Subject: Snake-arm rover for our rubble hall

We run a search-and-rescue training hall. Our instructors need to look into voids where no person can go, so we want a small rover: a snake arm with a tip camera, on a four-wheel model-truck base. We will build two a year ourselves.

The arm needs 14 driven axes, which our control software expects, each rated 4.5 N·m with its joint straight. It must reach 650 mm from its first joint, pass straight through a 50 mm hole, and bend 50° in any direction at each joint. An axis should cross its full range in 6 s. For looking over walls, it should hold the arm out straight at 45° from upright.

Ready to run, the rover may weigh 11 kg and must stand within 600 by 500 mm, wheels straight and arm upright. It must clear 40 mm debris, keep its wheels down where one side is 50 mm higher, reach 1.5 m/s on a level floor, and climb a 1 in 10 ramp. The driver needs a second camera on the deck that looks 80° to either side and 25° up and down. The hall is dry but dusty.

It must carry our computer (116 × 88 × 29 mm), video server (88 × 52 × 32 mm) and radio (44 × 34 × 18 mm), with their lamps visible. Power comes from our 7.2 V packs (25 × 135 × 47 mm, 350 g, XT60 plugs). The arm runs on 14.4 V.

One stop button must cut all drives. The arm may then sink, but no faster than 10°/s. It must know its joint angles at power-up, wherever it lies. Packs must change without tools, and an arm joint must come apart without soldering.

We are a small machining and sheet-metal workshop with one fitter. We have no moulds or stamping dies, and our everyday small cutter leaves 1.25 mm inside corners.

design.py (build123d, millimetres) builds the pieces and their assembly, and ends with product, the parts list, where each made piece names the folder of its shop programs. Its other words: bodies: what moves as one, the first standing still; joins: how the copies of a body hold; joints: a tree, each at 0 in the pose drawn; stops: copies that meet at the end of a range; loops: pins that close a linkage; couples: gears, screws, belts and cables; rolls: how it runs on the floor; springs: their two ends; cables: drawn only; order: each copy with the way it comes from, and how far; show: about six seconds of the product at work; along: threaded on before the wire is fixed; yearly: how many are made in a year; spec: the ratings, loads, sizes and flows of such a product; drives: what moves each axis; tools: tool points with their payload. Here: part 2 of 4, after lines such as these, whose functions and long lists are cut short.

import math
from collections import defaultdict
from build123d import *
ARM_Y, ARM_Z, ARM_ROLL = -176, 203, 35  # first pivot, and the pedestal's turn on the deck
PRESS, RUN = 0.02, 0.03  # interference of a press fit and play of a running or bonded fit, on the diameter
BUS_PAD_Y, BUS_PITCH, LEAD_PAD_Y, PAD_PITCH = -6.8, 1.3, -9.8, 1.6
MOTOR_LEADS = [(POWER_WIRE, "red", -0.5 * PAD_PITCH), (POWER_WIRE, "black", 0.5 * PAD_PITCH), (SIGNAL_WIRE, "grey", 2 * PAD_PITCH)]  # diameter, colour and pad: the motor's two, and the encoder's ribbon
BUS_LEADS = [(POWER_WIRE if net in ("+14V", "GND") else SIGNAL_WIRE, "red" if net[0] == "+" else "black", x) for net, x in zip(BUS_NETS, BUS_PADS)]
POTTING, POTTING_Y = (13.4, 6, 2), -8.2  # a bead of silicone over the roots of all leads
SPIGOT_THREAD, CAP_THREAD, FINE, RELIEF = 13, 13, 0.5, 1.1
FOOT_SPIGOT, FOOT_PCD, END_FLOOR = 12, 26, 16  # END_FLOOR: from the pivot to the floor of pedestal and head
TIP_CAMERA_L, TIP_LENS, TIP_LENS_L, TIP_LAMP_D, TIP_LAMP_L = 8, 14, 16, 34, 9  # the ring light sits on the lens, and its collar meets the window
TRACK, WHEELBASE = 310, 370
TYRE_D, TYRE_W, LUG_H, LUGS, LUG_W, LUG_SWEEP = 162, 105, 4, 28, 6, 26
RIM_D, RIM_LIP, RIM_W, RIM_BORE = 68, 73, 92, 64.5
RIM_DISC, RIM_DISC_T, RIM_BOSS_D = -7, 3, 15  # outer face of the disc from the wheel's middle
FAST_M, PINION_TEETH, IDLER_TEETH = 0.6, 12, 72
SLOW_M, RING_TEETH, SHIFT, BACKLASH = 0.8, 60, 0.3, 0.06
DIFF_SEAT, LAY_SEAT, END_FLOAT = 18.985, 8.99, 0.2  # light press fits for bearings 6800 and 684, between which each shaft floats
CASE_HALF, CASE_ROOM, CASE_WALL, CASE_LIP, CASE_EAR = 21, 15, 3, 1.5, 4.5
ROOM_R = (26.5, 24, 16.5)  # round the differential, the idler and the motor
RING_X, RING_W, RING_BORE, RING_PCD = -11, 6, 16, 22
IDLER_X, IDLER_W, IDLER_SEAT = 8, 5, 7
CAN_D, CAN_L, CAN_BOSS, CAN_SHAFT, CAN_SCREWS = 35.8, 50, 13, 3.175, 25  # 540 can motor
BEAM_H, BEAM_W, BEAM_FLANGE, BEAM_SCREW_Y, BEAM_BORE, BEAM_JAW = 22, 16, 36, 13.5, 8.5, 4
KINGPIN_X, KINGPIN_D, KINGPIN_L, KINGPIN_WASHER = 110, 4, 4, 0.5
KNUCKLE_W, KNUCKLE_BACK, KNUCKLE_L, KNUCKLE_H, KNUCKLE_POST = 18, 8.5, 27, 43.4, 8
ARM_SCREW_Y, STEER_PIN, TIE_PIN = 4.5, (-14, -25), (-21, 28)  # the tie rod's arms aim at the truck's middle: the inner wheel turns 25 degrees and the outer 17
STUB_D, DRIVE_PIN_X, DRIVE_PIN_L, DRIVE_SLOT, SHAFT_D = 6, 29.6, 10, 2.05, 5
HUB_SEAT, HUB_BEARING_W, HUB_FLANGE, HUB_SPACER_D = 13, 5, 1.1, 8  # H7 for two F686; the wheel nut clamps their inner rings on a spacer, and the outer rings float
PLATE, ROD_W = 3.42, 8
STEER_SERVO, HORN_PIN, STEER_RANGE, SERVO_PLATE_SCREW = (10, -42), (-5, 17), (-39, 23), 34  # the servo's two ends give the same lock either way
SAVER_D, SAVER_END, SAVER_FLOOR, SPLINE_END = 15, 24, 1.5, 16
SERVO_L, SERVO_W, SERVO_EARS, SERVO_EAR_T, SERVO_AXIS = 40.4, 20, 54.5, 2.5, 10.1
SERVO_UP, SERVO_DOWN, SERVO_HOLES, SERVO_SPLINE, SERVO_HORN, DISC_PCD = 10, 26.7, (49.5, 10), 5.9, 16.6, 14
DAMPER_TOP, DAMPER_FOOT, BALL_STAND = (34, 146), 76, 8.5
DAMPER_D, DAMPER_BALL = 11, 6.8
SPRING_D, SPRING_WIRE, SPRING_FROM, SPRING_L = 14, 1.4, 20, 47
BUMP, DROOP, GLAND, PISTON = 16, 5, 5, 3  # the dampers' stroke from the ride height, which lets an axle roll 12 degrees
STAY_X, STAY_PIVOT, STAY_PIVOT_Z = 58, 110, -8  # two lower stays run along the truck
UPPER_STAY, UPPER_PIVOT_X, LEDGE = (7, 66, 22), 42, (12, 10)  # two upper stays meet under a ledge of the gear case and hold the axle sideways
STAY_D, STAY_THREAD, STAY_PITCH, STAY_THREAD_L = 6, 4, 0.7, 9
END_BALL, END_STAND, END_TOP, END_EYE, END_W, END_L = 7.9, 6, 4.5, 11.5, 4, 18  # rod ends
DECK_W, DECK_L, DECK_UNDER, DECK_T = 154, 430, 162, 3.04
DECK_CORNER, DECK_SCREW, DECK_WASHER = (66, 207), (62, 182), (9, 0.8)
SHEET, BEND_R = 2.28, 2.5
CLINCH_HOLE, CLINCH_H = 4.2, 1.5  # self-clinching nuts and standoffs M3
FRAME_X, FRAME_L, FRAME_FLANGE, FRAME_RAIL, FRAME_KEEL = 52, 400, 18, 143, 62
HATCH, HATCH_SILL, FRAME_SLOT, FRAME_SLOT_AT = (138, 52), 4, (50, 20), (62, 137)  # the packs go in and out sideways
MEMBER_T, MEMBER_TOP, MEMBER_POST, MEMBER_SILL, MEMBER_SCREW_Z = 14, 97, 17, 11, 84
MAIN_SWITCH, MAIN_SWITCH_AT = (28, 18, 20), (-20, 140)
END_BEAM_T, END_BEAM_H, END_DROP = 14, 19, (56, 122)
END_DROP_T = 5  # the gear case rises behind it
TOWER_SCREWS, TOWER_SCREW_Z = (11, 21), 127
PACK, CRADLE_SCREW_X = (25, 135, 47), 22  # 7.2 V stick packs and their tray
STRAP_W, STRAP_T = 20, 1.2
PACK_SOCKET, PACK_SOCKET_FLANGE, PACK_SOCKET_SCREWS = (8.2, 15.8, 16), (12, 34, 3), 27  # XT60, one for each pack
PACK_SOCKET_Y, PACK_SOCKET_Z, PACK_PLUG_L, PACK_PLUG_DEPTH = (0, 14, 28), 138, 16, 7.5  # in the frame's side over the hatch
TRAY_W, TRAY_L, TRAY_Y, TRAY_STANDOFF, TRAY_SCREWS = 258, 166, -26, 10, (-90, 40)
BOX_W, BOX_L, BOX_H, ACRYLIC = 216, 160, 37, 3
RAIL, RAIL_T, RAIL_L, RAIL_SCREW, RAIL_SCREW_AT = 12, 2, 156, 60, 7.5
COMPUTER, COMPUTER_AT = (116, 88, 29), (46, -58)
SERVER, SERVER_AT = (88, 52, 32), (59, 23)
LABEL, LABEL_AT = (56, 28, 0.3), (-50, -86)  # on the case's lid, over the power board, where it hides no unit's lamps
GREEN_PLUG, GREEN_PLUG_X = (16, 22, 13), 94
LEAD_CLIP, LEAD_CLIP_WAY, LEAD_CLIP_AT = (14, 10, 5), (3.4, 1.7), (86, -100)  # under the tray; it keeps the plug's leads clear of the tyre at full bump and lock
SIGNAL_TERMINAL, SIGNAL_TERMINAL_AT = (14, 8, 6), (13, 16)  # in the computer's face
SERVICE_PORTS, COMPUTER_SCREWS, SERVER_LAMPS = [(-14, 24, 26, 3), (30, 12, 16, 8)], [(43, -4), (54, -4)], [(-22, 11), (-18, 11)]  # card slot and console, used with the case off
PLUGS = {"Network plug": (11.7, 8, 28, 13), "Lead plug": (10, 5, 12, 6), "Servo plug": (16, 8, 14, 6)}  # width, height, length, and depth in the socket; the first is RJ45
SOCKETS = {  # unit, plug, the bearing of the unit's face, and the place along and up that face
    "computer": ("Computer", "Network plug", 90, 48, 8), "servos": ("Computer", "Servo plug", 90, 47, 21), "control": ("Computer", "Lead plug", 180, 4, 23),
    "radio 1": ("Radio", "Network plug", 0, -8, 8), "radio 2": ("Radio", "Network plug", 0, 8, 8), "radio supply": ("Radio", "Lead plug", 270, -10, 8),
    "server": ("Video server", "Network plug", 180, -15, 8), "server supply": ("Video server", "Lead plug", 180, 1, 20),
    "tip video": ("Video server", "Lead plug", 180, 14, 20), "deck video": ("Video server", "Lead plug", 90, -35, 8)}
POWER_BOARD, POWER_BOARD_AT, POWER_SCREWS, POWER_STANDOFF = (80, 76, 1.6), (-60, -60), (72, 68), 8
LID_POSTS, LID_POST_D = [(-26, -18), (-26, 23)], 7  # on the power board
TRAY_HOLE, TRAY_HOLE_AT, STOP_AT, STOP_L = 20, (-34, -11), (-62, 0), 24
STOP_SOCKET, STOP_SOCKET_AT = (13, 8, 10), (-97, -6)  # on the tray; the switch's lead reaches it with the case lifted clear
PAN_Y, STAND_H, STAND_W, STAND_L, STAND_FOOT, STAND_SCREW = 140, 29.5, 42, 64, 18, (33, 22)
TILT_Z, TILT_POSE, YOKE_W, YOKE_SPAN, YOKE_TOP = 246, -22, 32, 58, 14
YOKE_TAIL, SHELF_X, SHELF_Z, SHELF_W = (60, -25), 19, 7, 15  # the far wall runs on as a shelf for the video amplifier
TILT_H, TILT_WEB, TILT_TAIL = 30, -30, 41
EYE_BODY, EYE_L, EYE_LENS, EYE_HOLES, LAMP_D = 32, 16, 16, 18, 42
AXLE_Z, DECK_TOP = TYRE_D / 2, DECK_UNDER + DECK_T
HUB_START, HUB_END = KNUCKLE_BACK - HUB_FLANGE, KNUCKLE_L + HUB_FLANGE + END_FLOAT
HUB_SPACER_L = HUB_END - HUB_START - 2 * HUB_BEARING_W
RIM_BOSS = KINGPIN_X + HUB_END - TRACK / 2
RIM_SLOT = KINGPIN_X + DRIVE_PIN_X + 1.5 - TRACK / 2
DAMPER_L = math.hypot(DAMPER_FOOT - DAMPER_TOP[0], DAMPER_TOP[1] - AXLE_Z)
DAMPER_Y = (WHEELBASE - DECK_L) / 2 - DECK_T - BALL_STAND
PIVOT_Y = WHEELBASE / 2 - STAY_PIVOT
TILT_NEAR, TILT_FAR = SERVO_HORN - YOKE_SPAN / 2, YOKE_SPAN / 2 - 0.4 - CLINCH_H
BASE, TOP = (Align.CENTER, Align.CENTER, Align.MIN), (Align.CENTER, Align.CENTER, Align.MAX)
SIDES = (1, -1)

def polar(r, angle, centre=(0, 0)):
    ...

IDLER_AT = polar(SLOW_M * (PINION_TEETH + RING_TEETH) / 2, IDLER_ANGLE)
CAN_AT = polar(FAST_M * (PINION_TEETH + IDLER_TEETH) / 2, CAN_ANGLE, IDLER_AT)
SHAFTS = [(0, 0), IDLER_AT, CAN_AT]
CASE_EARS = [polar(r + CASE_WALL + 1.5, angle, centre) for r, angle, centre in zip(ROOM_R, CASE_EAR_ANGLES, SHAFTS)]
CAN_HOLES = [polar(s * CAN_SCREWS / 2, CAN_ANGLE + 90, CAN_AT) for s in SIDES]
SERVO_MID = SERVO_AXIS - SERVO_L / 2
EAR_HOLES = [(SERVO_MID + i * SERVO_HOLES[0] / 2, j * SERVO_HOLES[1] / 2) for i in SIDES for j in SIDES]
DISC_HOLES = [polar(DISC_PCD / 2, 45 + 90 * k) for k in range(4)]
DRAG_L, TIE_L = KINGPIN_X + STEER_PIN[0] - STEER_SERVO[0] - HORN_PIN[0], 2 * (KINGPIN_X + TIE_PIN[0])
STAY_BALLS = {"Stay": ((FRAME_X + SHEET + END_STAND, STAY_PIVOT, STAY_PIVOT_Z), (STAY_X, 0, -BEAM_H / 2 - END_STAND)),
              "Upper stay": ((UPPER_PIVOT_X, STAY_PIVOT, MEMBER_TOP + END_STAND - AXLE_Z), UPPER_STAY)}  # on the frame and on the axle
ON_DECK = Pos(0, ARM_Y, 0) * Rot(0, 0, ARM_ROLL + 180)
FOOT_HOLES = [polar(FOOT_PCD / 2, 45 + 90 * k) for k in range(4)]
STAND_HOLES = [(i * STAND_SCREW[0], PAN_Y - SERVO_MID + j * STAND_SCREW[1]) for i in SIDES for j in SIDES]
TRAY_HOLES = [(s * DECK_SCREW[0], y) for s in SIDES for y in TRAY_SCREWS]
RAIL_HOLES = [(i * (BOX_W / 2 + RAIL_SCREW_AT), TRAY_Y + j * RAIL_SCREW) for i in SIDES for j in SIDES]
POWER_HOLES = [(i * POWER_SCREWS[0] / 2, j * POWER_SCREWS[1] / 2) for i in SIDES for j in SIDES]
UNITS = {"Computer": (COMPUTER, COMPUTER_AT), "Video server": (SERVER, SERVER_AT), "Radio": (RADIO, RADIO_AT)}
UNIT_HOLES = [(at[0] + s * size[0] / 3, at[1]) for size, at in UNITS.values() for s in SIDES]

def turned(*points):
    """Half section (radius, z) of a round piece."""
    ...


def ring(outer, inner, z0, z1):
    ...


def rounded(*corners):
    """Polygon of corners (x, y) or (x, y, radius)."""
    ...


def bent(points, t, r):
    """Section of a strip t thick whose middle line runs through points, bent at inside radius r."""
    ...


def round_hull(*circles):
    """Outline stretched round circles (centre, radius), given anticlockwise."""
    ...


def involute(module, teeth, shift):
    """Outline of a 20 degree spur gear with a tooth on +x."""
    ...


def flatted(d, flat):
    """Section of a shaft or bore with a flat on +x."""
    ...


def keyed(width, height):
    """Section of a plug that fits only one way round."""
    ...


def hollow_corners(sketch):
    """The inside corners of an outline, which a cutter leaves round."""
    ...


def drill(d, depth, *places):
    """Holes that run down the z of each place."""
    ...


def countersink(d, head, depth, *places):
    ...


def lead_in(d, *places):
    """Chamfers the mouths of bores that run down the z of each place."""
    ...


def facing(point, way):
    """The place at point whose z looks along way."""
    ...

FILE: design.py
def make_potting():
    """On the board's face, round the leads."""
    with BuildPart() as bead:
        with BuildSketch():
            with Locations((0, POTTING_Y)):
                RectangleRounded(*POTTING[:2], 1)
        extrude(amount=POTTING[2])
        chamfer(bead.edges().group_by(Axis.Z)[-1], 0.3)
        for leads, y in ((MOTOR_LEADS, LEAD_PAD_Y), (BUS_LEADS, BUS_PAD_Y)):
            for d, _, x in leads:
                drill(d, POTTING[2], (x, y, POTTING[2]))
    return bead.part


def make_camera(body, length, lens, lens_l, holes, thread):
    """A board camera in its holder, looking along z."""
    with BuildPart() as camera:
        with BuildSketch():
            RectangleRounded(body, body, 2)
        extrude(amount=length)
        revolve(turned((0, length), (lens / 2 - 1, length), (lens / 2 - 1, length + 4), (lens / 2, length + 4), (lens / 2, length + lens_l), (lens / 2 - 2, length + lens_l),
                       (lens / 4, length + lens_l - 1.5), (0, length + lens_l - 1)), Axis.Z)
        drill(thread, 6, *[facing((s * holes / 2, 0, 0), (0, 0, -1)) for s in SIDES])
    return camera.part


def make_tip_lamp():
    """The collar's end is z = 0, and keeps the window's glare out of the lens."""
    bore, back = (TIP_LENS + 0.05) / 2, -TIP_LAMP_L
    with BuildPart() as lamp:
        revolve(turned((bore, 0), (bore, back), (TIP_LAMP_D / 2, back), (TIP_LAMP_D / 2, back + 2), (bore + 1, back + 2), (bore + 1, 0)), Axis.Z)
        with BuildSketch(Plane.XY.offset(back + 2)):
            with PolarLocations(TIP_LAMP_D / 2 - 4, 10):
                Circle(1.5)
        extrude(amount=5)
        fillet([edge for edge in lamp.edges() if abs(edge.center().Z - back - 7) < 0.01], 1.4)
    return lamp.part


# The axles: x across, y toward the middle of the truck

def case_outline(grow):
    return round_hull(*[(SHAFTS[k], ROOM_R[k] + grow) for k in (0, 2, 1)])


def make_gear_case(side):
    """The half on +x (side 1) carries the motor and a lip; the other has the recess for it."""
    out, back = (side, 0, 0), (-side, 0, 0)
    with BuildSketch() as outline:
        add(case_outline(CASE_WALL))
        with Locations(*CASE_EARS[:2]):
            Circle(CASE_EAR)
        with Locations((UPPER_STAY[1] + LEDGE[0] / 2, UPPER_STAY[2] + END_STAND)):  # ledge for the upper stay, which also takes the third screw
            RectangleRounded(2.5 * LEDGE[0], LEDGE[1], 2, align=(Align.MAX, Align.MIN))
        fillet(hollow_corners(outline), 3)
    with BuildPart() as half:
        extrude(Plane.YZ * outline.sketch, CASE_HALF, dir=out)
        if side > 0:
            extrude(Plane.YZ * case_outline(CASE_LIP - 0.03), CASE_LIP, dir=(-1, 0, 0))
        else:
            extrude(Plane.YZ * case_outline(CASE_LIP), CASE_LIP + 0.2, dir=(-1, 0, 0), mode=Mode.SUBTRACT)
        extrude(Plane.YZ * case_outline(0), CASE_ROOM, both=True, mode=Mode.SUBTRACT)
        floor = side * CASE_ROOM
        for centre, seat, depth, relief, relief_depth in ((SHAFTS[0], DIFF_SEAT, 5, 17, CASE_HALF), (IDLER_AT, LAY_SEAT, 4, 7, 4.6)):
            mouth = facing((floor, *centre), back)
            drill(seat, depth + END_FLOAT / 2, mouth)
            drill(relief, relief_depth, mouth)
            lead_in(seat, mouth)
        countersink(3.2, 6.8, CASE_HALF - CASE_ROOM, *[facing((floor, s * BEAM_SCREW_Y, 0), back) for s in SIDES])
        drill(3 if side > 0 else 3.2, CASE_HALF, *[facing((side * CASE_HALF, *p), out) for p in CASE_EARS])
        drill(3.2, CASE_HALF, *[facing((floor, *p), back) for p in CAN_HOLES])  # the motor's screws pass both halves, so it comes off with the case shut
        drill(3, LEDGE[1], (side * UPPER_STAY[0], UPPER_STAY[1], UPPER_STAY[2] + END_STAND + LEDGE[1]))
        if side > 0:
            drill(CAN_BOSS + 0.1, CASE_HALF, facing((floor, *CAN_AT), back))  # 540 motor: 13 mm boss, two M3 at 25
    return half.part


def make_gear_case_right():
    return make_gear_case(1)


def make_gear_case_left():
    return make_gear_case(-1)


def make_motor_pinion():
    with BuildPart() as pinion:
        extrude(involute(FAST_M, PINION_TEETH, SHIFT), IDLER_W + 1)
        drill(CAN_SHAFT - PRESS, IDLER_W + 1, (0, 0, IDLER_W + 1))
    return pinion.part


def make_idler_gear():
    with BuildPart() as gear:
        extrude(involute(FAST_M, IDLER_TEETH, -SHIFT), IDLER_W)
        drill(IDLER_SEAT, IDLER_W, (0, 0, IDLER_W))
    return gear.part


def make_idler_shaft():
    seat, end = (IDLER_SEAT + PRESS) / 2, CASE_ROOM + 4
    with BuildPart() as shaft:
        revolve(turned((0, -end), (1.7, -end), (2, 0.3 - end), (2, -CASE_ROOM), (2.7, -CASE_ROOM), (2.7, RING_X - 1), (3.9, RING_X - 1), (3.9, IDLER_X), (seat, IDLER_X), (seat, IDLER_X + IDLER_W),
                       (2.7, IDLER_X + IDLER_W + 0.8), (2.7, CASE_ROOM), (2, CASE_ROOM), (2, end - 0.3), (1.7, end), (0, end)), Axis.Z)
        extrude(Plane.XY.offset(RING_X - 1) * involute(SLOW_M, PINION_TEETH, SHIFT), RING_W + 2)
    return shaft.part


def make_ring_gear():
    with BuildPart() as gear:
        extrude(involute(SLOW_M, RING_TEETH, -SHIFT), RING_W)
        drill(RING_BORE + RUN, RING_W, (0, 0, RING_W))
        drill(3.2, RING_W, *[(*polar(RING_PCD / 2, 120 * k), RING_W) for k in range(3)])
    return gear.part


def make_axle_beam():
    w, flange, foot = BEAM_W / 2, BEAM_FLANGE / 2, DAMPER_Y + BALL_STAND
    with BuildPart() as beam:
        with BuildSketch():
            add(rounded((CASE_HALF, -flange), (CASE_HALF + 10, -flange, 3), (CASE_HALF + 17, -w, 5), (DAMPER_FOOT - 4, -w, 4), (DAMPER_FOOT - 4, foot, 1), (DAMPER_FOOT + 4, foot, 1), (DAMPER_FOOT + 4, -w, 4),
                        (KINGPIN_X - 16, -w), (KINGPIN_X, -6.5), (KINGPIN_X, 6.5), (KINGPIN_X - 16, w), (CASE_HALF + 17, w, 4), (CASE_HALF + 10, flange, 3), (CASE_HALF, flange)))
            with Locations((KINGPIN_X, 0)):
                Circle(6.5)
        extrude(amount=BEAM_H / 2, both=True)
        with BuildSketch(Plane.XZ):  # fork round the shaft's joint
            with Locations((KINGPIN_X - 7.5, 0)):
                RectangleRounded(20, BEAM_H - 2 * BEAM_JAW, 2.9, align=(Align.MIN, Align.CENTER))
        extrude(amount=w, both=True, mode=Mode.SUBTRACT)
        drill(BEAM_BORE, KINGPIN_X, facing((CASE_HALF, 0, 0), (-1, 0, 0)))
        drill(3, 8.5, *[facing((CASE_HALF, s * BEAM_SCREW_Y, 0), (-1, 0, 0)) for s in SIDES])
        drill(3, 9, facing((DAMPER_FOOT, foot, 0), (0, -1, 0)))
        drill(3, BEAM_H, *[(x, 0, BEAM_H / 2) for x in (KINGPIN_X, STAY_X, SERVO_PLATE_SCREW)])
    return beam.part


def make_knuckle():
    """The kingpin is z; one knuckle serves either side."""
    inner, outer, post = BEAM_H / 2 + KINGPIN_WASHER + 0.1, BEAM_H / 2 + KINGPIN_L - 0.1, KNUCKLE_BACK + KNUCKLE_POST
    half = [(KNUCKLE_L, KNUCKLE_W / 2), (post, KNUCKLE_W / 2, 2.5), (post, KNUCKLE_H / 2), (KNUCKLE_BACK, KNUCKLE_H / 2), (KNUCKLE_BACK, outer, 2.5), (-5.5, outer), (-5.5, inner), (KNUCKLE_BACK, inner, 2.1)]
    with BuildPart() as knuckle:
        with BuildSketch(Plane.XZ):
            add(rounded(*half, *[(c[0], -c[1], *c[2:]) for c in half[::-1]]))
        extrude(amount=KNUCKLE_W / 2, both=True)
        drill(HUB_SEAT, KNUCKLE_L - KNUCKLE_BACK, facing((KNUCKLE_L, 0, 0), (1, 0, 0)))
        lead_in(HUB_SEAT, facing((KNUCKLE_L, 0, 0), (1, 0, 0)))
        drill(KINGPIN_D + RUN, KNUCKLE_H, (0, 0, KNUCKLE_H / 2))
        drill(3, 9, *[facing((post - KNUCKLE_POST / 2, i * ARM_SCREW_Y, j * KNUCKLE_H / 2), (0, 0, j)) for i in SIDES for j in SIDES])
    return knuckle.part


def make_hub_spacer():
    with BuildPart() as spacer:
        revolve(ring(HUB_SPACER_D, STUB_D + 0.1, 0, HUB_SPACER_L), Axis.Z)
    return spacer.part


def make_steering_arm():
    """One leg for the tie rod, and one for the rod from the servo."""
    x = KNUCKLE_BACK + KNUCKLE_POST / 2
    with BuildPart() as arm:
        with BuildSketch() as outline:
            add([round_hull(((x, -ARM_SCREW_Y), 4.5), ((x, ARM_SCREW_Y), 4.5), (pin, ROD_W / 2)) for pin in (STEER_PIN, TIE_PIN)])
            fillet(hollow_corners(outline), 5)
        extrude(amount=PLATE / 2, both=True)
        drill(3.2, PLATE, *[(x, s * ARM_SCREW_Y, PLATE / 2) for s in SIDES])
        drill(3, PLATE, *[(*pin, PLATE / 2) for pin in (STEER_PIN, TIE_PIN)])
    return arm.part


def make_track_rod(length):
    with BuildPart() as rod:
        with BuildSketch():
            SlotCenterToCenter(length, ROD_W + 1)
        extrude(amount=PLATE)
        drill(KINGPIN_D + RUN, PLATE, *[(s * length / 2, 0, PLATE) for s in SIDES])
    return rod.part


def make_short_track_rod():
    return make_track_rod(DRAG_L)


def make_long_track_rod():
    return make_track_rod(TIE_L)


def make_servo_plate():
    x, y = STEER_SERVO
    half = [(SERVO_L / 2 + 0.4, y - SERVO_W / 2 - 0.3), (SERVO_L / 2 + 0.4, y + SERVO_W / 2), (CASE_HALF + 1, y + 14), (CASE_HALF + 1, 6, 2), (SERVO_PLATE_SCREW + 6, 6, 3), (SERVO_PLATE_SCREW + 6, -10, 5), (30, -26, 5), (30, y - 16, 3)]
    with BuildPart() as plate:
        with BuildSketch():
            add(rounded(*half, *[(-c[0], *c[1:]) for c in half[::-1]]))
        extrude(amount=DECK_T)
        drill(3, DECK_T, *[(x + u, y + v, DECK_T) for u, v in EAR_HOLES])  # standard servo: ear holes 49.5 by 10
        drill(3.2, DECK_T, *[(s * SERVO_PLATE_SCREW, 0, DECK_T) for s in SIDES])
    return plate.part


def stay_half(piece):
    """From a stay's middle to the shoulder that its rod end is screwed against."""
    return math.dist(*STAY_BALLS[piece]) / 2 - END_L


def make_stay(piece="Stay"):
    r, stud, shoulder = STAY_D / 2, STAY_THREAD / 2, stay_half(piece)
    half = [(r, shoulder), (stud - 0.5, shoulder), (stud - 0.5, shoulder + RELIEF), (stud, shoulder + RELIEF), (stud, shoulder + STAY_THREAD_L - 0.5), (stud - 0.5, shoulder + STAY_THREAD_L), (0, shoulder + STAY_THREAD_L)]
    with BuildPart() as stay:
        revolve(turned(*half, *[(u, -v) for u, v in half[::-1]]), Axis.Z)
    return stay.part


def make_upper_stay():
    return make_stay("Upper stay")


def make_rim():
    """+z points away from the truck."""
    half, seat, lip, bore, back = RIM_W / 2, RIM_D / 2, RIM_LIP / 2, RIM_BORE / 2, RIM_DISC - RIM_DISC_T
    with BuildPart() as rim:
        revolve(turned(((STUB_D + RUN) / 2, RIM_BOSS), (4, RIM_BOSS), (4, RIM_BOSS + 0.8), (RIM_BOSS_D / 2, RIM_BOSS + 0.8), (RIM_BOSS_D / 2, back), (bore, back), (bore, 1 - half), (bore + 1, -half), (lip, -half), (lip, 2 - half), (seat, 2 - half),
                       (seat, half - 2), (lip, half - 2), (lip, half), (bore + 1, half), (bore, half - 1), (bore, RIM_DISC), ((STUB_D + RUN) / 2, RIM_DISC)), Axis.Z)
        with BuildSketch(Plane.XY.offset(RIM_BOSS)):  # the slot's ends keep the drive pin in, and its floor stays clear of it
            SlotCenterToCenter(DRIVE_PIN_L - 0.2, DRIVE_SLOT, rotation=90)
        extrude(amount=RIM_SLOT - RIM_BOSS, mode=Mode.SUBTRACT)
    return rim.part


# Frame, deck and case, in the truck's frame

def make_frame_side():
    """The web's inner face is x = 0."""
    half = [(PIVOT_Y + 12, FRAME_KEEL, 8), (PIVOT_Y + 36, FRAME_RAIL, 12), (FRAME_L / 2, FRAME_RAIL, 3), (FRAME_L / 2, DECK_UNDER + 1)]
    with BuildPart() as side:
        with BuildSketch(Plane.XZ):
            add(bent([(SHEET / 2, FRAME_KEEL), (SHEET / 2, DECK_UNDER - SHEET / 2), (FRAME_FLANGE, DECK_UNDER - SHEET / 2)], SHEET, BEND_R))
        extrude(amount=FRAME_L / 2, both=True)
        extrude(Plane.YZ * rounded(*half, *[(-c[0], *c[1:]) for c in half[::-1]]), 2 * FRAME_FLANGE, both=True, mode=Mode.INTERSECT)
        with BuildSketch(Plane.YZ):
            with Locations(*[(s * FRAME_SLOT_AT[0], FRAME_SLOT_AT[1]) for s in SIDES]):
                SlotOverall(*FRAME_SLOT)
            with Locations((0, FRAME_KEEL + HATCH_SILL)):
                RectangleRounded(*HATCH, 3, align=(Align.CENTER, Align.MIN))
            with Locations(MAIN_SWITCH_AT):
                Circle(6.1)
            with Locations(*[(y, PACK_SOCKET_Z) for y in PACK_SOCKET_Y]):
                RectangleRounded(PACK_SOCKET[0] + 2.4, PACK_SOCKET[1] + 2.4, 1)
        extrude(amount=SHEET, mode=Mode.SUBTRACT)
        drill(3.2, SHEET, *[facing((SHEET, y, PACK_SOCKET_Z + s * PACK_SOCKET_SCREWS / 2), (1, 0, 0)) for y in PACK_SOCKET_Y for s in SIDES])
        drill(3.2, SHEET, *[facing((SHEET, s * PIVOT_Y, z), (1, 0, 0)) for s in SIDES for z in (AXLE_Z + STAY_PIVOT_Z, MEMBER_SCREW_Z)])
        drill(CLINCH_HOLE, SHEET, *[(DECK_SCREW[0] - FRAME_X, s * DECK_SCREW[1], DECK_UNDER) for s in SIDES])
        drill(3.4, SHEET, *[(DECK_SCREW[0] - FRAME_X, s * y, DECK_UNDER) for s in SIDES for y in TRAY_SCREWS])
    return side.part


def make_cross_member():
    """Joins the frame's sides, carries the stays and the battery tray, and ends the packs' bay."""
    low, inner = FRAME_KEEL + SHEET, FRAME_X - MEMBER_POST
    half = [(FRAME_X, low), (FRAME_X, MEMBER_TOP), (inner, MEMBER_TOP, 2), (inner, low + MEMBER_SILL, 8)]
    with BuildPart() as member:
        extrude(Plane.XZ * rounded(*half, *[(-c[0], *c[1:]) for c in half[::-1]]), MEMBER_T / 2, both=True)
        drill(3, 10, *[facing((s * FRAME_X, 0, z), (s, 0, 0)) for s in SIDES for z in (AXLE_Z + STAY_PIVOT_Z, MEMBER_SCREW_Z)])
        drill(3, 8.5, *[(s * UPPER_PIVOT_X, 0, MEMBER_TOP) for s in SIDES])
        drill(3, MEMBER_SILL, *[(s * CRADLE_SCREW_X, 0, low + MEMBER_SILL) for s in SIDES])
    return member.part


def make_battery_tray():
    with BuildPart() as tray:
        with BuildSketch(Plane.XY.offset(FRAME_KEEL)):
            RectangleRounded(2 * FRAME_X - 1, 2 * PIVOT_Y + MEMBER_T, 3)
            with Locations(*[(s * (1.5 * PACK[0] + STRAP_T / 2), 0) for s in SIDES]):
                RectangleRounded(3, STRAP_W + 2, 1, mode=Mode.SUBTRACT)
        extrude(amount=SHEET)
        drill(3.4, SHEET, *[(i * CRADLE_SCREW_X, j * PIVOT_Y, FRAME_KEEL + SHEET) for i in SIDES for j in SIDES])
    return tray.part


def make_end_beam():
    """Its outer face is y = 0."""
    low = DECK_UNDER - END_BEAM_H
    half = [(END_DROP[0] / 2, END_DROP[1], 3), (END_DROP[0] / 2 + 8, low, 6), (DECK_W / 2, low, 3), (DECK_W / 2, DECK_UNDER)]
    with BuildPart() as beam:
        extrude(Plane.XZ * rounded(*half, *[(-c[0], *c[1:]) for c in half[::-1]]), END_BEAM_T, dir=(0, 1, 0))
        extrude(Plane.XZ * rounded((-17, 135, 3.5), (17, 135, 3.5), (26, 151, 3.5), (-26, 151, 3.5)), END_BEAM_T, dir=(0, 1, 0), mode=Mode.SUBTRACT)
        with Locations((0, END_DROP_T, low)):
            Box(DECK_W, END_BEAM_T, low - END_DROP[1], align=(Align.CENTER, Align.MIN, Align.MAX), mode=Mode.SUBTRACT)
        with BuildSketch(Plane.XZ.offset(-END_BEAM_T)):  # pockets from behind
            with Locations(*[(s * 48, low + END_BEAM_H / 2) for s in SIDES]):
                SlotOverall(24, END_BEAM_H - 6)
        extrude(amount=END_BEAM_T - 3, mode=Mode.SUBTRACT)
        drill(3, END_DROP_T, *[facing((s * x, 0, TOWER_SCREW_Z), (0, -1, 0)) for s in SIDES for x in TOWER_SCREWS])
        drill(3.4, END_BEAM_T, *[facing((s * DAMPER_TOP[0], 0, DAMPER_TOP[1]), (0, -1, 0)) for s in SIDES])  # room for the tips of the dampers' screws
        drill(3, 9, *[(s * DECK_CORNER[0], DECK_L / 2 - DECK_CORNER[1], DECK_UNDER) for s in SIDES])
    return beam.part


def make_damper_tower():
    x, z = DAMPER_TOP
    half = [(END_DROP[0] / 2, END_DROP[1], 3), (x + 10, z + 3, 5), (x - 3, z + 9, 5), (x - 17, TOWER_SCREW_Z + 7, 4)]
    with BuildPart() as tower:
        extrude(rounded(*half, *[(-c[0], *c[1:]) for c in half[::-1]]), DECK_T)
        drill(3.2, DECK_T, *[(s * u, TOWER_SCREW_Z, DECK_T) for s in SIDES for u in TOWER_SCREWS])
        drill(3, DECK_T, *[(s * x, z, DECK_T) for s in SIDES])
    return tower.part


def make_deck():
    under_arm = [(ON_DECK * Pos(x, y)).position for x, y in FOOT_HOLES]
    with BuildPart() as deck:
        with BuildSketch():
            RectangleRounded(DECK_W, DECK_L, 2)
            with Locations(TRAY_HOLE_AT):
                Circle(TRAY_HOLE / 2, mode=Mode.SUBTRACT)
            with Locations((0, ARM_Y)):
                Circle(FOOT_SPIGOT / 2 + 0.05, mode=Mode.SUBTRACT)
        extrude(amount=DECK_T)
        drill(4.5, DECK_T, *[(p.X, p.Y, DECK_T) for p in under_arm])
        drill(3.4, DECK_T, *[(i * x, j * y, DECK_T) for x, y in (DECK_CORNER, DECK_SCREW) for i in SIDES for j in SIDES], *[(*p, DECK_T) for p in TRAY_HOLES])
        drill(3, DECK_T, *[(*p, DECK_T) for p in STAND_HOLES])
    return deck.part

def make_tray():
    with BuildPart() as tray:
        with BuildSketch():
            with Locations((0, TRAY_Y)):
                RectangleRounded(TRAY_W, TRAY_L, 2)
            with Locations(TRAY_HOLE_AT):
                Circle(TRAY_HOLE / 2, mode=Mode.SUBTRACT)
        extrude(amount=SHEET)
        drill(3.4, SHEET, *[(*p, SHEET) for p in UNIT_HOLES])
        drill(CLINCH_HOLE, SHEET, *[(*p, SHEET) for p in RAIL_HOLES + TRAY_HOLES], *[(POWER_BOARD_AT[0] + x, POWER_BOARD_AT[1] + y, SHEET) for x, y in POWER_HOLES + LID_POSTS])
    return tray.part


def make_case_rail():
    with BuildPart() as rail:
        with BuildSketch(Plane.XZ):
            Polygon((0, 0), (RAIL, 0), (RAIL, RAIL_T), (RAIL_T, RAIL_T), (RAIL_T, RAIL), (0, RAIL), align=None)
        extrude(amount=RAIL_L / 2, both=True)
        drill(3.4, RAIL_T, *[(RAIL_SCREW_AT, s * RAIL_SCREW, RAIL_T) for s in SIDES])
    return rail.part


def make_case_lid():
    with BuildPart() as lid:
        Box(BOX_W, BOX_L, ACRYLIC, align=BASE)
        drill(12.2, ACRYLIC, (STOP_AT[0], STOP_AT[1] - TRAY_Y, ACRYLIC))
        drill(3.4, ACRYLIC, *[(POWER_BOARD_AT[0] + x, POWER_BOARD_AT[1] + y - TRAY_Y, ACRYLIC) for x, y in LID_POSTS])
    return lid.part


def make_case_end():
    """Both ends have the notch for the computer's plug and one for cables."""
    with BuildPart() as wall:
        with BuildSketch():
            Rectangle(BOX_W, BOX_H, align=(Align.CENTER, Align.MIN))
            with Locations((GREEN_PLUG_X, 0)):
                RectangleRounded(GREEN_PLUG[0] + 2, 2 * GREEN_PLUG[2] + 6, 1.5, mode=Mode.SUBTRACT)
            with Locations((POWER_BOARD_AT[0], 0)):
                RectangleRounded(24, 14, 2, mode=Mode.SUBTRACT)
        extrude(amount=ACRYLIC)
    return wall.part


def make_case_side():
    with BuildPart() as wall:
        with BuildSketch():
            Rectangle(BOX_L - 2 * ACRYLIC, BOX_H, align=(Align.CENTER, Align.MIN))
            with Locations((0, BOX_H - 13)):
                with GridLocations(9, 0, 5, 1):  # vents
                    SlotOverall(12, 3, rotation=90, mode=Mode.SUBTRACT)
        extrude(amount=ACRYLIC)
    return wall.part


def make_power_board():
    with BuildPart() as board:
        with BuildSketch():
            RectangleRounded(*POWER_BOARD[:2], 2)
        extrude(amount=POWER_BOARD[2])
        drill(3.2, POWER_BOARD[2], *[(*p, POWER_BOARD[2]) for p in POWER_HOLES + LID_POSTS])
    return board.part


# The deck camera's brackets

def make_pan_stand():
    x, top = (STAND_W - SHEET) / 2, STAND_H - SHEET / 2
    half = [(x, top), (x, SHEET / 2), (STAND_W / 2 + STAND_FOOT, SHEET / 2)]
    with BuildPart() as stand:
        with BuildSketch(Plane.XZ):
            add(bent([(-u, v) for u, v in half[::-1]] + half, SHEET, BEND_R))
        extrude(amount=STAND_L / 2, both=True)
        with Locations((0, 0, STAND_H)):
            Box(SERVO_W + 0.5, SERVO_L + 0.5, SHEET, align=TOP, mode=Mode.SUBTRACT)
        drill(3.4, SHEET, *[(v, u - SERVO_MID, STAND_H) for u, v in EAR_HOLES])
        drill(3.4, SHEET, *[(i * STAND_SCREW[0], j * STAND_SCREW[1], SHEET) for i in SIDES for j in SIDES])
    return stand.part


def make_pan_yoke():
    """The tilt axis is y."""
    y, floor = (YOKE_SPAN + SHEET) / 2, DECK_TOP + STAND_H + SERVO_HORN - TILT_Z
    with BuildPart() as yoke:
        with BuildSketch(Plane.YZ):
            add(bent([(-y, YOKE_TOP), (-y, floor + SHEET / 2), (y, floor + SHEET / 2), (y, YOKE_TOP)], SHEET, BEND_R))
        extrude(amount=YOKE_W / 2, both=True)
        with BuildSketch(Plane.YZ.offset(SHELF_X)):
            add(bent([(y, 0), (y, SHELF_Z - SHEET / 2), (y + SHEET / 2 - SHELF_W, SHELF_Z - SHEET / 2)], SHEET, BEND_R))
        extrude(amount=YOKE_TAIL[0] - SHELF_X)
        with Locations((0, y, 0)):
            Box(YOKE_TAIL[0], SHEET, -YOKE_TAIL[1], align=(Align.MIN, Align.CENTER, Align.MAX))
        for place in (Pos(0, 0, floor + SHEET), Pos(0, -YOKE_SPAN / 2, 0) * Rot(-90, 0, 0)):
            drill(3.2, SHEET, *[place * Pos(*p) for p in DISC_HOLES])
            drill(6, SHEET, place)
        drill(KINGPIN_D + RUN, SHEET, facing((0, YOKE_SPAN / 2, 0), (0, -1, 0)))
    return yoke.part


def make_tilt_cradle():
    """The tilt axis is y; the camera sits on the web at -x."""
    near, far, web = TILT_NEAR + SHEET / 2, TILT_FAR - SHEET / 2, TILT_WEB - SHEET / 2
    with BuildPart() as cradle:
        extrude(bent([(8, far), (web, far), (web, near), (TILT_TAIL, near)], SHEET, BEND_R), TILT_H / 2, both=True)
        with Locations((-SERVO_MID, near, 0)):
            Box(SERVO_L + 0.5, SHEET, SERVO_W + 0.5, mode=Mode.SUBTRACT)
        with BuildSketch(Plane.XZ.offset(-TILT_FAR)):  # a socket reaches the servo's inner nuts through here
            with Locations((-EAR_HOLES[0][0], 0)):
                SlotOverall(SERVO_HOLES[1] + 10, 10, rotation=90)
        extrude(amount=SHEET, mode=Mode.SUBTRACT)
        drill(3.4, SHEET, *[facing((-u, TILT_NEAR, v), (0, -1, 0)) for u, v in EAR_HOLES])
        drill(CLINCH_HOLE, SHEET, facing((0, TILT_FAR, 0), (0, 1, 0)))
        drill(3.4, SHEET, *[facing((TILT_WEB, (near + far) / 2 + s * EYE_HOLES / 2, 0), (1, 0, 0)) for s in SIDES])
    return cradle.part


# Bought parts of the truck

def make_tyre():
    """Its axis is z."""
    def section(r, w, *bead):
        half = [*bead, (r - 27, w - 0.8), (r - 18, w), (r - 12, w - 2), (r - 7.5, w - 6), (r - 4, w - 12.5), (r - 1.5, w - 23), (r, w - 40)]
        return turned(*half, *[(u, -v) for u, v in half[::-1]])

    r, w, lip, half = TYRE_D / 2 - LUG_H, TYRE_W / 2, RIM_LIP / 2, RIM_W / 2
    with BuildSketch(Plane.YZ.offset(r - 20)) as chevron:
        Polygon((LUG_SWEEP / 2, 0), (-LUG_SWEEP / 2, w + 1), (-LUG_SWEEP / 2 - LUG_W, w + 1), (LUG_SWEEP / 2 - LUG_W, 0), (-LUG_SWEEP / 2 - LUG_W, -w - 1), (-LUG_SWEEP / 2, -w - 1), align=None)
    with BuildPart() as tyre:
        add([extrude(chevron.sketch, 26, dir=(1, 0, 0), mode=Mode.PRIVATE).rotate(Axis.Z, 360 * k / LUGS) for k in range(LUGS)])
        revolve(section(r + LUG_H, w, (lip, half + 1)), Axis.Z, mode=Mode.INTERSECT)
        revolve(section(r, w - 1.5, (RIM_D / 2, half - 2), (lip, half - 2), (lip, half)), Axis.Z)
        revolve(section(r - 3, w - 4.5, (RIM_D / 2 - 1, half - 8), (lip + 3, half - 3)), Axis.Z, mode=Mode.SUBTRACT)
    return tyre.part


def make_can_motor():
    """Its face is z = 0, and the shaft points to -z."""
    r = CAN_D / 2
    with BuildPart() as can:
        revolve(turned((CAN_SHAFT / 2 + RUN, -4.5), (CAN_BOSS / 2, -4.5), (CAN_BOSS / 2, 0), (r - 1, 0), (r, 1), (r, CAN_L - 7.3), (r - 0.4, CAN_L - 7), (r - 0.4, CAN_L - 1), (r - 1.4, CAN_L),
                       (5, CAN_L), (5, CAN_L + 2.5), (0, CAN_L + 2.5), (0, 10), (CAN_SHAFT / 2 + RUN, 10)), Axis.Z)
        with Locations(*[(s * r, 0, CAN_L - 15) for s in SIDES]):  # cooling windows
            Box(4, 12, 7, mode=Mode.SUBTRACT)
        with Locations(*[(s * 12, 0, CAN_L) for s in SIDES]):  # terminals
            Box(0.6, 4, 2.5, align=BASE)
        drill(3, 5, *[facing((0, s * CAN_SCREWS / 2, 0), (0, 0, -1)) for s in SIDES])
    return can.part


def make_differential():
    end, shoulder = CASE_ROOM + 5, 6.2
    with BuildPart() as case:
        revolve(turned((4.03, -end), (5, -end), (5, -CASE_ROOM), (shoulder, -CASE_ROOM), (shoulder, RING_X), (RING_BORE / 2, RING_X), (RING_BORE / 2, RING_X + RING_W), (14, RING_X + RING_W), (14, 5), (12, 7),
                       (shoulder, 7), (shoulder, CASE_ROOM), (5, CASE_ROOM), (5, end), (4.03, end), (4.03, 4.95), (0, 4.95), (0, -4.95), (4.03, -4.95)), Axis.Z)
        drill(3, 6, *[facing((*polar(RING_PCD / 2, 120 * k), RING_X + RING_W), (0, 0, -1)) for k in range(3)])
    return case.part


def make_differential_output():
    with BuildPart() as output:
        revolve(ring(8, 0, 5, CASE_ROOM + 5), Axis.Z)
        extrude(Plane.XY.offset(10) * flatted(SHAFT_D + 0.04, 0.5), CASE_ROOM, mode=Mode.SUBTRACT)
    return output.part


def make_drive_shaft():
    """The jointed shaft's inner half, along -z from the joint."""
    with BuildPart() as shaft:
        Sphere(4.2)
        revolve(ring(SHAFT_D, 0, CASE_HALF - KINGPIN_X, -3), Axis.Z)
        extrude(Plane.XY.offset(10 - KINGPIN_X) * flatted(SHAFT_D, 0.5), CASE_HALF - 10)
        drill(4.56, 10, facing((5, 0, 0), (1, 0, 0)))
        for s in SIDES:  # room for the pin to swing
            extrude(Plane.YZ * rounded((0, -1.3), (s * 5, -4), (s * 5, 4), (0, 1.3)), 1.05, both=True, mode=Mode.SUBTRACT)
    return shaft.part


def make_shaft_spider():
    with BuildPart() as spider:
        Cylinder(2.25, 6.8, rotation=(0, 90, 0))
        revolve(turned((0, -6.5), (1.5, -6.5), (1.5, -6.03), (1, -6.03), (1, 6.03), (1.5, 6.03), (1.5, 6.5), (0, 6.5)).rotate(Axis.X, 90), Axis.Y)
    return spider.part


def make_stub_axle():
    seat, end = HUB_START, TRACK / 2 + RIM_DISC - KINGPIN_X - 0.5
    with BuildPart() as stub:
        revolve(turned((4.3, -2.3), (6, -2.3), (6, seat - 1.5), (4, seat - 0.5), (4, seat), (STUB_D / 2, seat), (STUB_D / 2, end), (2.5, end), (2.5, end + 8), (0, end + 8), (0, 4.4), (4.3, 4.4)), Axis.Z)
        drill(2.04, 14, facing((0, 7, 0), (0, 1, 0)))
        drill(2, 14, facing((0, 7, DRIVE_PIN_X), (0, 1, 0)))
    return stub.part


def make_servo():
    """The ears' underside is z = 0, and the output turns about z."""
    with BuildPart() as case:
        with BuildSketch(Plane.XY.offset(-SERVO_DOWN)):
            with Locations((SERVO_MID, 0)):
                RectangleRounded(SERVO_L, SERVO_W, 1)
        extrude(amount=SERVO_DOWN + SERVO_UP)
        with BuildSketch():
            with Locations((SERVO_MID, 0)):
                RectangleRounded(SERVO_EARS, SERVO_W, 1.6)
        extrude(amount=SERVO_EAR_T)
        revolve(ring(13, 0, SERVO_UP, SERVO_UP + 1.6), Axis.Z)
        drill(SERVO_SPLINE + 0.06, 6, (0, 0, SERVO_UP + 1.6))
        drill(3.2, SERVO_EAR_T, *[(*p, SERVO_EAR_T) for p in EAR_HOLES])  # brass eyelets
    return case.part


def make_servo_disc():
    """The splined output with its metal horn."""
    with BuildPart() as output:
        revolve(turned((0, SERVO_UP - 4.35), (SERVO_SPLINE / 2, SERVO_UP - 4.35), (SERVO_SPLINE / 2, SERVO_UP + 2.1), (4.5, SERVO_UP + 2.1), (4.5, SERVO_HORN - 3), (10, SERVO_HORN - 3),
                       (10, SERVO_HORN), (0, SERVO_HORN)), Axis.Z)
        drill(3, 3, *[(*p, SERVO_HORN) for p in DISC_HOLES])
    return output.part


def make_servo_spline():
    with BuildPart() as spline:
        revolve(ring(SERVO_SPLINE, 0, SERVO_UP - 4.35, SPLINE_END), Axis.Z)
        drill(3, 6, (0, 0, SPLINE_END))
    return spline.part


def make_servo_arm():
    """A servo saver: a ring spring in the drum holds the arm to the hub, and lets it give when a wheel is struck; drawn as one piece"""
    pin, bore, floor = (-HORN_PIN[0], HORN_PIN[1]), (SERVO_SPLINE - PRESS) / 2, SPLINE_END + SAVER_FLOOR
    with BuildPart() as saver:
        extrude(Plane.XY.offset(SERVO_HORN - 3) * round_hull(((0, 0), SAVER_D / 2 - 1), (pin, 3.5)), 3)
        revolve(ring(SAVER_D, 0, SERVO_UP + 2.1, SAVER_END), Axis.Z)
        revolve(turned((0, SERVO_UP), (bore, SERVO_UP), (bore, SPLINE_END), (1.6, SPLINE_END), (1.6, floor), (3.5, floor), (3.5, SAVER_END), (0, SAVER_END)), Axis.Z, mode=Mode.SUBTRACT)
        drill(3, 3, (*pin, SERVO_HORN))
    return saver.part


def damper_eye():
    """A socket round the ball at the origin, open along y."""
    with BuildPart(mode=Mode.PRIVATE) as eye:
        Cylinder(5, 3.6, rotation=(90, 0, 0))
        Sphere(DAMPER_BALL / 2 + RUN, mode=Mode.SUBTRACT)
    return eye.part


def make_damper_body():
    """It hangs along -z from its upper ball. The rod's collar meets its end in bump, and the piston its gland in droop."""
    r, end = DAMPER_D / 2, BUMP + 2 - SPRING_FROM - SPRING_L
    with BuildPart() as body:
        revolve(turned((0, -4.2), (1.8, -4.2), (2.5, -7), (r + 1, -8), (r + 1, -14), (r, -14), (r, 3 - SPRING_FROM), (SPRING_D / 2 + 0.5, 3 - SPRING_FROM), (SPRING_D / 2 + 0.5, -SPRING_FROM),
                       (r, -SPRING_FROM), (r, end), (1.53, end), (1.53, end + GLAND), (r - 1, end + GLAND), (r - 1, -12), (0, -12)), Axis.Z)
        add(damper_eye())
    return body.part


def make_damper_rod():
    """It stands along +z from its lower ball."""
    r, seat = DAMPER_D / 2, DAMPER_L - SPRING_FROM - SPRING_L
    piston = seat + 2 + BUMP + GLAND + DROOP
    with BuildPart() as rod:
        revolve(turned((0, 4.2), (1.8, 4.2), (2.5, seat - 3), (SPRING_D / 2 + 0.5, seat - 1.5), (SPRING_D / 2 + 0.5, seat), (r, seat), (r, seat + 2), (1.5, seat + 2), (1.5, piston),
                       (r - 1.05, piston), (r - 1.05, piston + PISTON), (0, piston + PISTON)), Axis.Z)
        add(damper_eye())
    return rod.part


def make_damper_ball():
    with BuildPart() as ball:
        Sphere(DAMPER_BALL / 2)
        split(bisect_by=Plane.XY.offset(2.6), keep=Keep.BOTTOM)
        revolve(turned((0, -2), (2.2, -2), (2.2, 1.5 - BALL_STAND), (3.2, 1 - BALL_STAND), (3.2, -BALL_STAND), (0, -BALL_STAND)), Axis.Z)
        drill(3.1, 12, (0, 0, 3))
    return ball.part


def make_rod_end():
    """Its ball is the origin, the eye is open along y, and the stay screws in from +z."""
    with BuildPart() as end:
        Cylinder(END_EYE / 2, END_W, rotation=(90, 0, 0))
        revolve(turned((0, 4.6), (1.9, 4.6), (3.5, 9), (3.5, END_L), (0, END_L)), Axis.Z)
        Sphere(END_BALL / 2 + RUN, mode=Mode.SUBTRACT)
        drill(STAY_THREAD, STAY_THREAD_L + 1, (0, 0, END_L))
    return end.part


def make_rod_end_ball():
    """Its foot is toward -z."""
    with BuildPart() as ball:
        Sphere(END_BALL / 2)
        revolve(turned((0, END_TOP), (2.3, END_TOP), (2.3, 1.5 - END_STAND), (3.5, 0.8 - END_STAND), (3.5, -END_STAND), (0, -END_STAND)), Axis.Z)
        drill(3.1, END_TOP + END_STAND, (0, 0, END_TOP))
    return ball.part


def make_unit(size, radius, tapped=True):
    """A boxed electronic unit; a tapped one stands on two feet with M3 holes."""
    with BuildPart() as unit:
        Box(*size, align=BASE)
        fillet(unit.edges().filter_by(Axis.X).group_by(Axis.Z)[-1], radius)
        for x in [s * size[0] / 3 for s in SIDES if tapped]:
            with Locations((x, 0, 0)):
                Box(8, size[1] - 6, 1, align=TOP)
            drill(3, 6, facing((x, 0, -1), (0, 0, -1)))
    return unit.part


def socket_at(name):
    """The mouth of a socket on its unit; z looks out."""
    unit, _, bearing, along, up = SOCKETS[name]
    return Rot(0, 0, bearing) * Plane((UNITS[unit][0][bearing // 90 % 2] / 2, along, up), (0, 1, 0), (1, 0, 0)).location


def make_wired_unit(name, radius):
    with BuildPart() as unit:
        add(make_unit(UNITS[name][0], radius))
        for socket, (owner, plug, *_) in SOCKETS.items():
            if owner == name:
                width, height, _, depth = PLUGS[plug]
                with Locations(socket_at(socket)):
                    Box(width - PRESS, height - PRESS, depth, align=TOP, mode=Mode.SUBTRACT)
    return unit.part


def make_computer():
    _, width, height = COMPUTER
    with BuildPart() as computer:
        add(make_wired_unit("Computer", 2))
        with Locations((GREEN_PLUG_X - COMPUTER_AT[0], -width / 2, 2 + GREEN_PLUG[2] / 2)):  # supply socket
            Box(GREEN_PLUG[0] - PRESS, 8, GREEN_PLUG[2] - PRESS, mode=Mode.SUBTRACT)
        for x, z, wide, high in [*SERVICE_PORTS, (*SIGNAL_TERMINAL_AT, *SIGNAL_TERMINAL[:2])]:
            with Locations((x, -width / 2, z)):
                Box(wide, 2 * SIGNAL_TERMINAL[2], high, mode=Mode.SUBTRACT)
        drill(4, 0.6, *[(*p, height) for p in COMPUTER_SCREWS])  # sunk screw heads
    return computer.part


def make_signal_terminal():
    """Its face is z = 0."""
    with BuildPart() as terminal:
        Box(*SIGNAL_TERMINAL, align=TOP)
        drill(2.4, 4, *[(x, 0, 0) for x in (-3.8, 0, 3.8)])
    return terminal.part


def make_video_server():
    with BuildPart() as server:
        add(make_wired_unit("Video server", 9))
        drill(2, 0.6, *[(*p, SERVER[2]) for p in SERVER_LAMPS])
    return server.part


def make_plug(name):
    """The socket's mouth is z = 0."""
    width, height, length, depth = PLUGS[name]
    with BuildPart() as plug:
        with Locations((0, 0, -depth)):
            Box(width, height, length, align=BASE)
        chamfer(plug.edges().group_by(Axis.Z)[0], 0.5)
        chamfer(plug.edges().group_by(Axis.Z)[-1], height / 6)
    return plug.part


def make_green_plug():
    with BuildPart() as plug:
        Box(*GREEN_PLUG, align=(Align.CENTER, Align.MAX, Align.MIN))
        drill(3.2, 3, *[(x, 6 - GREEN_PLUG[1], GREEN_PLUG[2]) for x in (-5, 0, 5)], *[facing((x, -GREEN_PLUG[1], 4), (0, -1, 0)) for x in (-5, 0, 5)])
    return plug.part


def make_pack():
    with BuildPart() as pack:
        with BuildSketch(Plane.XZ):
            RectangleRounded(PACK[0], PACK[2], 8, align=(Align.CENTER, Align.MIN))
        extrude(amount=PACK[1] / 2, both=True)
        chamfer([e for e in pack.edges() if abs(e.center().Y) > PACK[1] / 2 - 0.1], 2)
    return pack.part


def make_battery_socket():
    """Its flange lies on the panel's inner face, z = 0."""
    width, height, length = PACK_SOCKET
    with BuildPart() as socket:
        with BuildSketch():
            RectangleRounded(*PACK_SOCKET_FLANGE[:2], 2)
        extrude(amount=-PACK_SOCKET_FLANGE[2])
        with BuildSketch(Plane.XY.offset(SHEET)):
            RectangleRounded(width + 2, height + 2, 1)
        extrude(amount=-length)
        extrude(Plane.XY.offset(SHEET) * keyed(width - PRESS, height - PRESS), -PACK_PLUG_DEPTH, mode=Mode.SUBTRACT)
        drill(3, PACK_SOCKET_FLANGE[2], *[(0, s * PACK_SOCKET_SCREWS / 2, 0) for s in SIDES])
    return socket.part


def make_battery_plug():
    """The socket's mouth is z = 0."""
    with BuildPart() as plug:
        extrude(Plane.XY.offset(-PACK_PLUG_DEPTH) * keyed(*PACK_SOCKET[:2]), PACK_PLUG_L)
        chamfer(plug.edges().group_by(Axis.Z)[0], 0.5)
    return plug.part


def make_lead_clip():
    """It hangs from z = 0, and the leads run along y."""
    wide, long, high = LEAD_CLIP
    with BuildPart() as clip:
        with BuildSketch(Plane.XZ):
            Rectangle(wide, 1, align=(Align.CENTER, Align.MAX))
            RectangleRounded(wide / 2, high, 1.5, align=(Align.CENTER, Align.MAX))
            with Locations((0, -high / 2)):
                SlotOverall(*LEAD_CLIP_WAY, mode=Mode.SUBTRACT)
                Rectangle(1.2, high, align=(Align.CENTER, Align.MAX), mode=Mode.SUBTRACT)
        extrude(amount=long / 2, both=True)
    return clip.part


def make_stop_socket():
    width, height, _, depth = PLUGS["Lead plug"]
    with BuildPart() as socket:
        Box(*STOP_SOCKET, align=BASE)
        with Locations((0, 0, STOP_SOCKET[2])):
            Box(width - PRESS, height - PRESS, depth, align=TOP, mode=Mode.SUBTRACT)
    return socket.part


def make_strap():
    w, top = 1.5 * PACK[0], SHEET + PACK[2]
    with BuildPart() as strap:
        with BuildSketch(Plane.XZ):
            add(rounded((-w - STRAP_T, -STRAP_T, STRAP_T), (w + STRAP_T, -STRAP_T, STRAP_T), (w + STRAP_T, top + STRAP_T, 8 + STRAP_T), (-w - STRAP_T, top + STRAP_T, 8 + STRAP_T)))
            add(rounded((-w, 0), (w, 0), (w, top, 8), (-w, top, 8)), mode=Mode.SUBTRACT)
        extrude(amount=STRAP_W / 2, both=True)
    return strap.part


def make_grommet(panel):
    """The panel's underside is z = 0."""
    r, lip = TRAY_HOLE / 2, 1.5
    with BuildPart() as grommet:
        revolve(rounded((r - 2.5, -lip, 1), (r, -lip), (r + 1.2, -0.4), (r + 1.2, 0), (r, 0), (r, panel), (r + 2.5, panel), (r + 2.5, panel + lip, 1), (r - 2.5, panel + lip, 1)).rotate(Axis.X, 90), Axis.Z)
    return grommet.part


def make_lamp():
    with BuildPart() as lamp:
        revolve(ring(LAMP_D, EYE_LENS + 0.05, 0, 3), Axis.Z)
        for k in range(10):
            revolve(Pos(*polar(LAMP_D / 2 - 5, 36 * k), 0) * rounded((0, 3), (2.5, 3), (2.5, 11, 2.4), (0, 11)).rotate(Axis.X, 90), Axis((*polar(LAMP_D / 2 - 5, 36 * k), 0), (0, 0, 1)))
    return lamp.part


def make_stop_switch():
    """The panel's face is z = 0."""
    with BuildPart() as switch:
        revolve(turned((0, -STOP_L), (6, -STOP_L), (6, 0), (8, 0), (8, 2), (4.5, 2), (4.5, 5), (0, 5)), Axis.Z)
    return switch.part


def make_warning_label():
    with BuildPart() as label:
        with BuildSketch():
            RectangleRounded(*LABEL[:2], 2)
        extrude(amount=LABEL[2])
    return label.part


def make_main_switch():
    """The panel's inner face is z = 0."""
    with BuildPart() as switch:
        Box(*MAIN_SWITCH, align=TOP)
        revolve(ring(12, 0, 0, 8), Axis.Z)
        revolve(turned((0, 6), (1.5, 6), (2.5, 22), (1.5, 23), (0, 23)), Axis.Z)
    return switch.part


# Standard parts

def make_screw(kind, d, length):
    head, high, key = {"ISO4762": {1.6: (3, 1.6, 1.5), 2: (3.8, 2, 1.5), 3: (5.5, 3, 2.5), 4: (7, 4, 3)}, "ISO7380": {3: (5.7, 1.65, 2), 4: (7.6, 2.2, 2.5)},
                       "ISO10642": {2: (4.48, 0, 1.3), 3: (6.72, 0, 2)}}[kind][d]
    r, tip = d / 2, 0.12 * d
    crown = {"ISO4762": [(r, 0), (head / 2, 0), (head / 2, 0.9 * high), (head / 2 - 0.1 * high, high)], "ISO10642": [(r, r - head / 2), (head / 2, 0)],
             "ISO7380": [(r, 0), (head / 2, 0), (head / 2, 0.15 * high), (0.38 * head, 0.65 * high), (0.22 * head, high)]}[kind]
    with BuildPart() as screw:
        revolve(turned((0, -length), (r - tip, -length), (r, tip - length), *crown, (0, high)), Axis.Z)
        with BuildSketch(Plane.XY.offset(high)):
            RegularPolygon(key / 2, 6, major_radius=False)
        extrude(amount=-0.4 * d, mode=Mode.SUBTRACT)
    return screw.part


def make_set_screw(d, length):
    r, tip = d / 2, 0.12 * d
    with BuildPart() as screw:
        revolve(turned((0, -length), (r - tip, -length), (r, tip - length), (r, 0), (0, 0)), Axis.Z)
        with BuildSketch():
            RegularPolygon(0.45 * r, 6, major_radius=False)
        extrude(amount=-0.75 * d, mode=Mode.SUBTRACT)
    return screw.part


def make_shoulder_screw(d, thread, length):
    with BuildPart() as screw:
        revolve(turned((0, -length), (thread / 2, -length), (thread / 2, 0), (d / 2, 0), (d / 2, KINGPIN_L), (d - 0.5, KINGPIN_L), (d - 0.5, KINGPIN_L + d - 1), (0, KINGPIN_L + d - 1)), Axis.Z)
        with BuildSketch(Plane.XY.offset(KINGPIN_L + d - 1)):
            RegularPolygon(d / 4, 6, major_radius=False)
        extrude(amount=-2, mode=Mode.SUBTRACT)
    return screw.part


def make_nut(d, flats, height):
    with BuildPart() as nut:
        with BuildSketch():
            RegularPolygon(flats / 2, 6, major_radius=False)
            Circle(d / 2, mode=Mode.SUBTRACT)
        extrude(amount=height)
    return nut.part


def make_pin(d, length):
    with BuildPart() as pin:
        Cylinder(d / 2, length, align=BASE)
        chamfer(pin.edges().filter_by(GeomType.CIRCLE), d / 10)
    return pin.part


def make_sleeve(outer, inner, z0, z1, flange=0):
    """Washers, spacers and the rings of bearings."""
    with BuildPart() as sleeve:
        revolve(ring(outer, inner, z0, z1), Axis.Z)
        if flange:
            revolve(ring(flange, inner, z0, z0 + HUB_FLANGE), Axis.Z)
    return sleeve.part


def make_lock_nut(d, flats, hexagon, height):
    with BuildPart() as nut:
        add(make_nut(d, flats, hexagon))
        revolve(ring(flats - 0.5, d, hexagon, height), Axis.Z)
    return nut.part


def make_clinch_nut():
    with BuildPart() as nut:
        revolve(turned((1.5, -0.9), (CLINCH_HOLE / 2, -0.9), (CLINCH_HOLE / 2, 0), (3.15, 0), (3.15, CLINCH_H), (1.5, CLINCH_H)), Axis.Z)
    return nut.part


# Where each copy stands, what it moves with, and how it is put in

places, bodies = defaultdict(list), defaultdict(list, frame=[])
joins, joints, stops, loops, couples, drives, springs, cables, order = ([] for _ in range(9))
X, Y, Z = Vector(1, 0, 0), Vector(0, 1, 0), Vector(0, 0, 1)
ALONG_X = Plane.YZ.location
MAIN_AT = Rot(0, 0, 180) * Pos(FRAME_X, *MAIN_SWITCH_AT) * ALONG_X
PACK_SOCKETS = [Pos(FRAME_X, y, PACK_SOCKET_Z) * ALONG_X for y in PACK_SOCKET_Y]
SCREW_KINDS = {"Cap screw": "ISO4762", "Button screw": "ISO7380", "Countersunk screw": "ISO10642", "Set screw": "ISO4026"}


def at(place, *point):
    return list((place * Pos(*point) if point else place).position)


def way(place, direction):
    return list((place * Pos(direction)).position - place.position)


def copy_of(piece, place, body):
    places[piece].append(place)
    bodies[body].append(f"{piece}-{len(places[piece])}")
    return bodies[body][-1]


def step(steps, copies, place, direction=Z, travel=30):
    steps.append({"put": copies, "from": way(place, direction), "travel": travel} if steps and "put" in {k for s in steps for k in s} else {"put": copies})


def fit(steps, piece, place, body, direction=Z, travel=30, join=None):
    """Adds a copy that comes in from direction, in its own coordinates; join is (other copy, kind)."""
    name = copy_of(piece, place, body)
    step(steps, [name], place, direction, travel)
    if join:
        joins.append([name, *join])
    return name


def fit_screws(steps, piece, body, *spots):
    """Every thread that has no lock nut takes a drop of medium thread locker."""
    for spot in spots:
        fit(steps, piece, spot, body, Z, int(piece.rpartition("x")[2]) + 2 if "x" in piece else 14)


def fit_clinched(steps, piece, sheet, body, *spots):
    """Nuts are pressed in from the side that they stand on, standoffs from the far side."""
    for spot in spots:
        fit(steps, piece, spot, body, Z if piece == "Clinch nut M3" else -Z, 12, (sheet, "press"))


def fit_group(steps, name, group, place, direction=Z, travel=100):
    order.append({"group": name, "steps": group})
    step(steps, ["@" + name], place, direction, travel)


def fit_bearing(steps, size, place, housing, seat, shaft, direction, travel=8):
    outer, inner = copy_of(f"Bearing {size} outer", place, housing), copy_of(f"Bearing {size} inner", place, shaft)
    step(steps, [outer, inner], place, direction, travel)
    if seat:
        joins.append([outer, seat, "press"])


def joint(name, kind, on, moves, place, axis, **more):
    joints.append({"name": name, "type": kind, "on": on, "moves": moves, "at": at(place), "axis": way(place, axis), **more})


def loop(first, second, place, axis, **more):
    loops.append({"between": [first, second], "at": at(place), "axis": way(place, axis), **more})


def cable(d, colour, *runs):
    """Each run is (body, place, points in that place ...)."""
    spots = [(body, Vector(at(place, *point))) for body, place, *points in runs for point in points]
    ways = [b - a for (_, a), (_, b) in zip(spots, spots[1:])]
    through = [[body, list(p), list((a.normalized() * b.length + b.normalized() * a.length).normalized())] for (body, p), a, b in zip(spots, ways[:1] + ways, ways + ways[-1:])]
    cables.append({"d": d, "finish": f"{colour} plastic", "through": through})
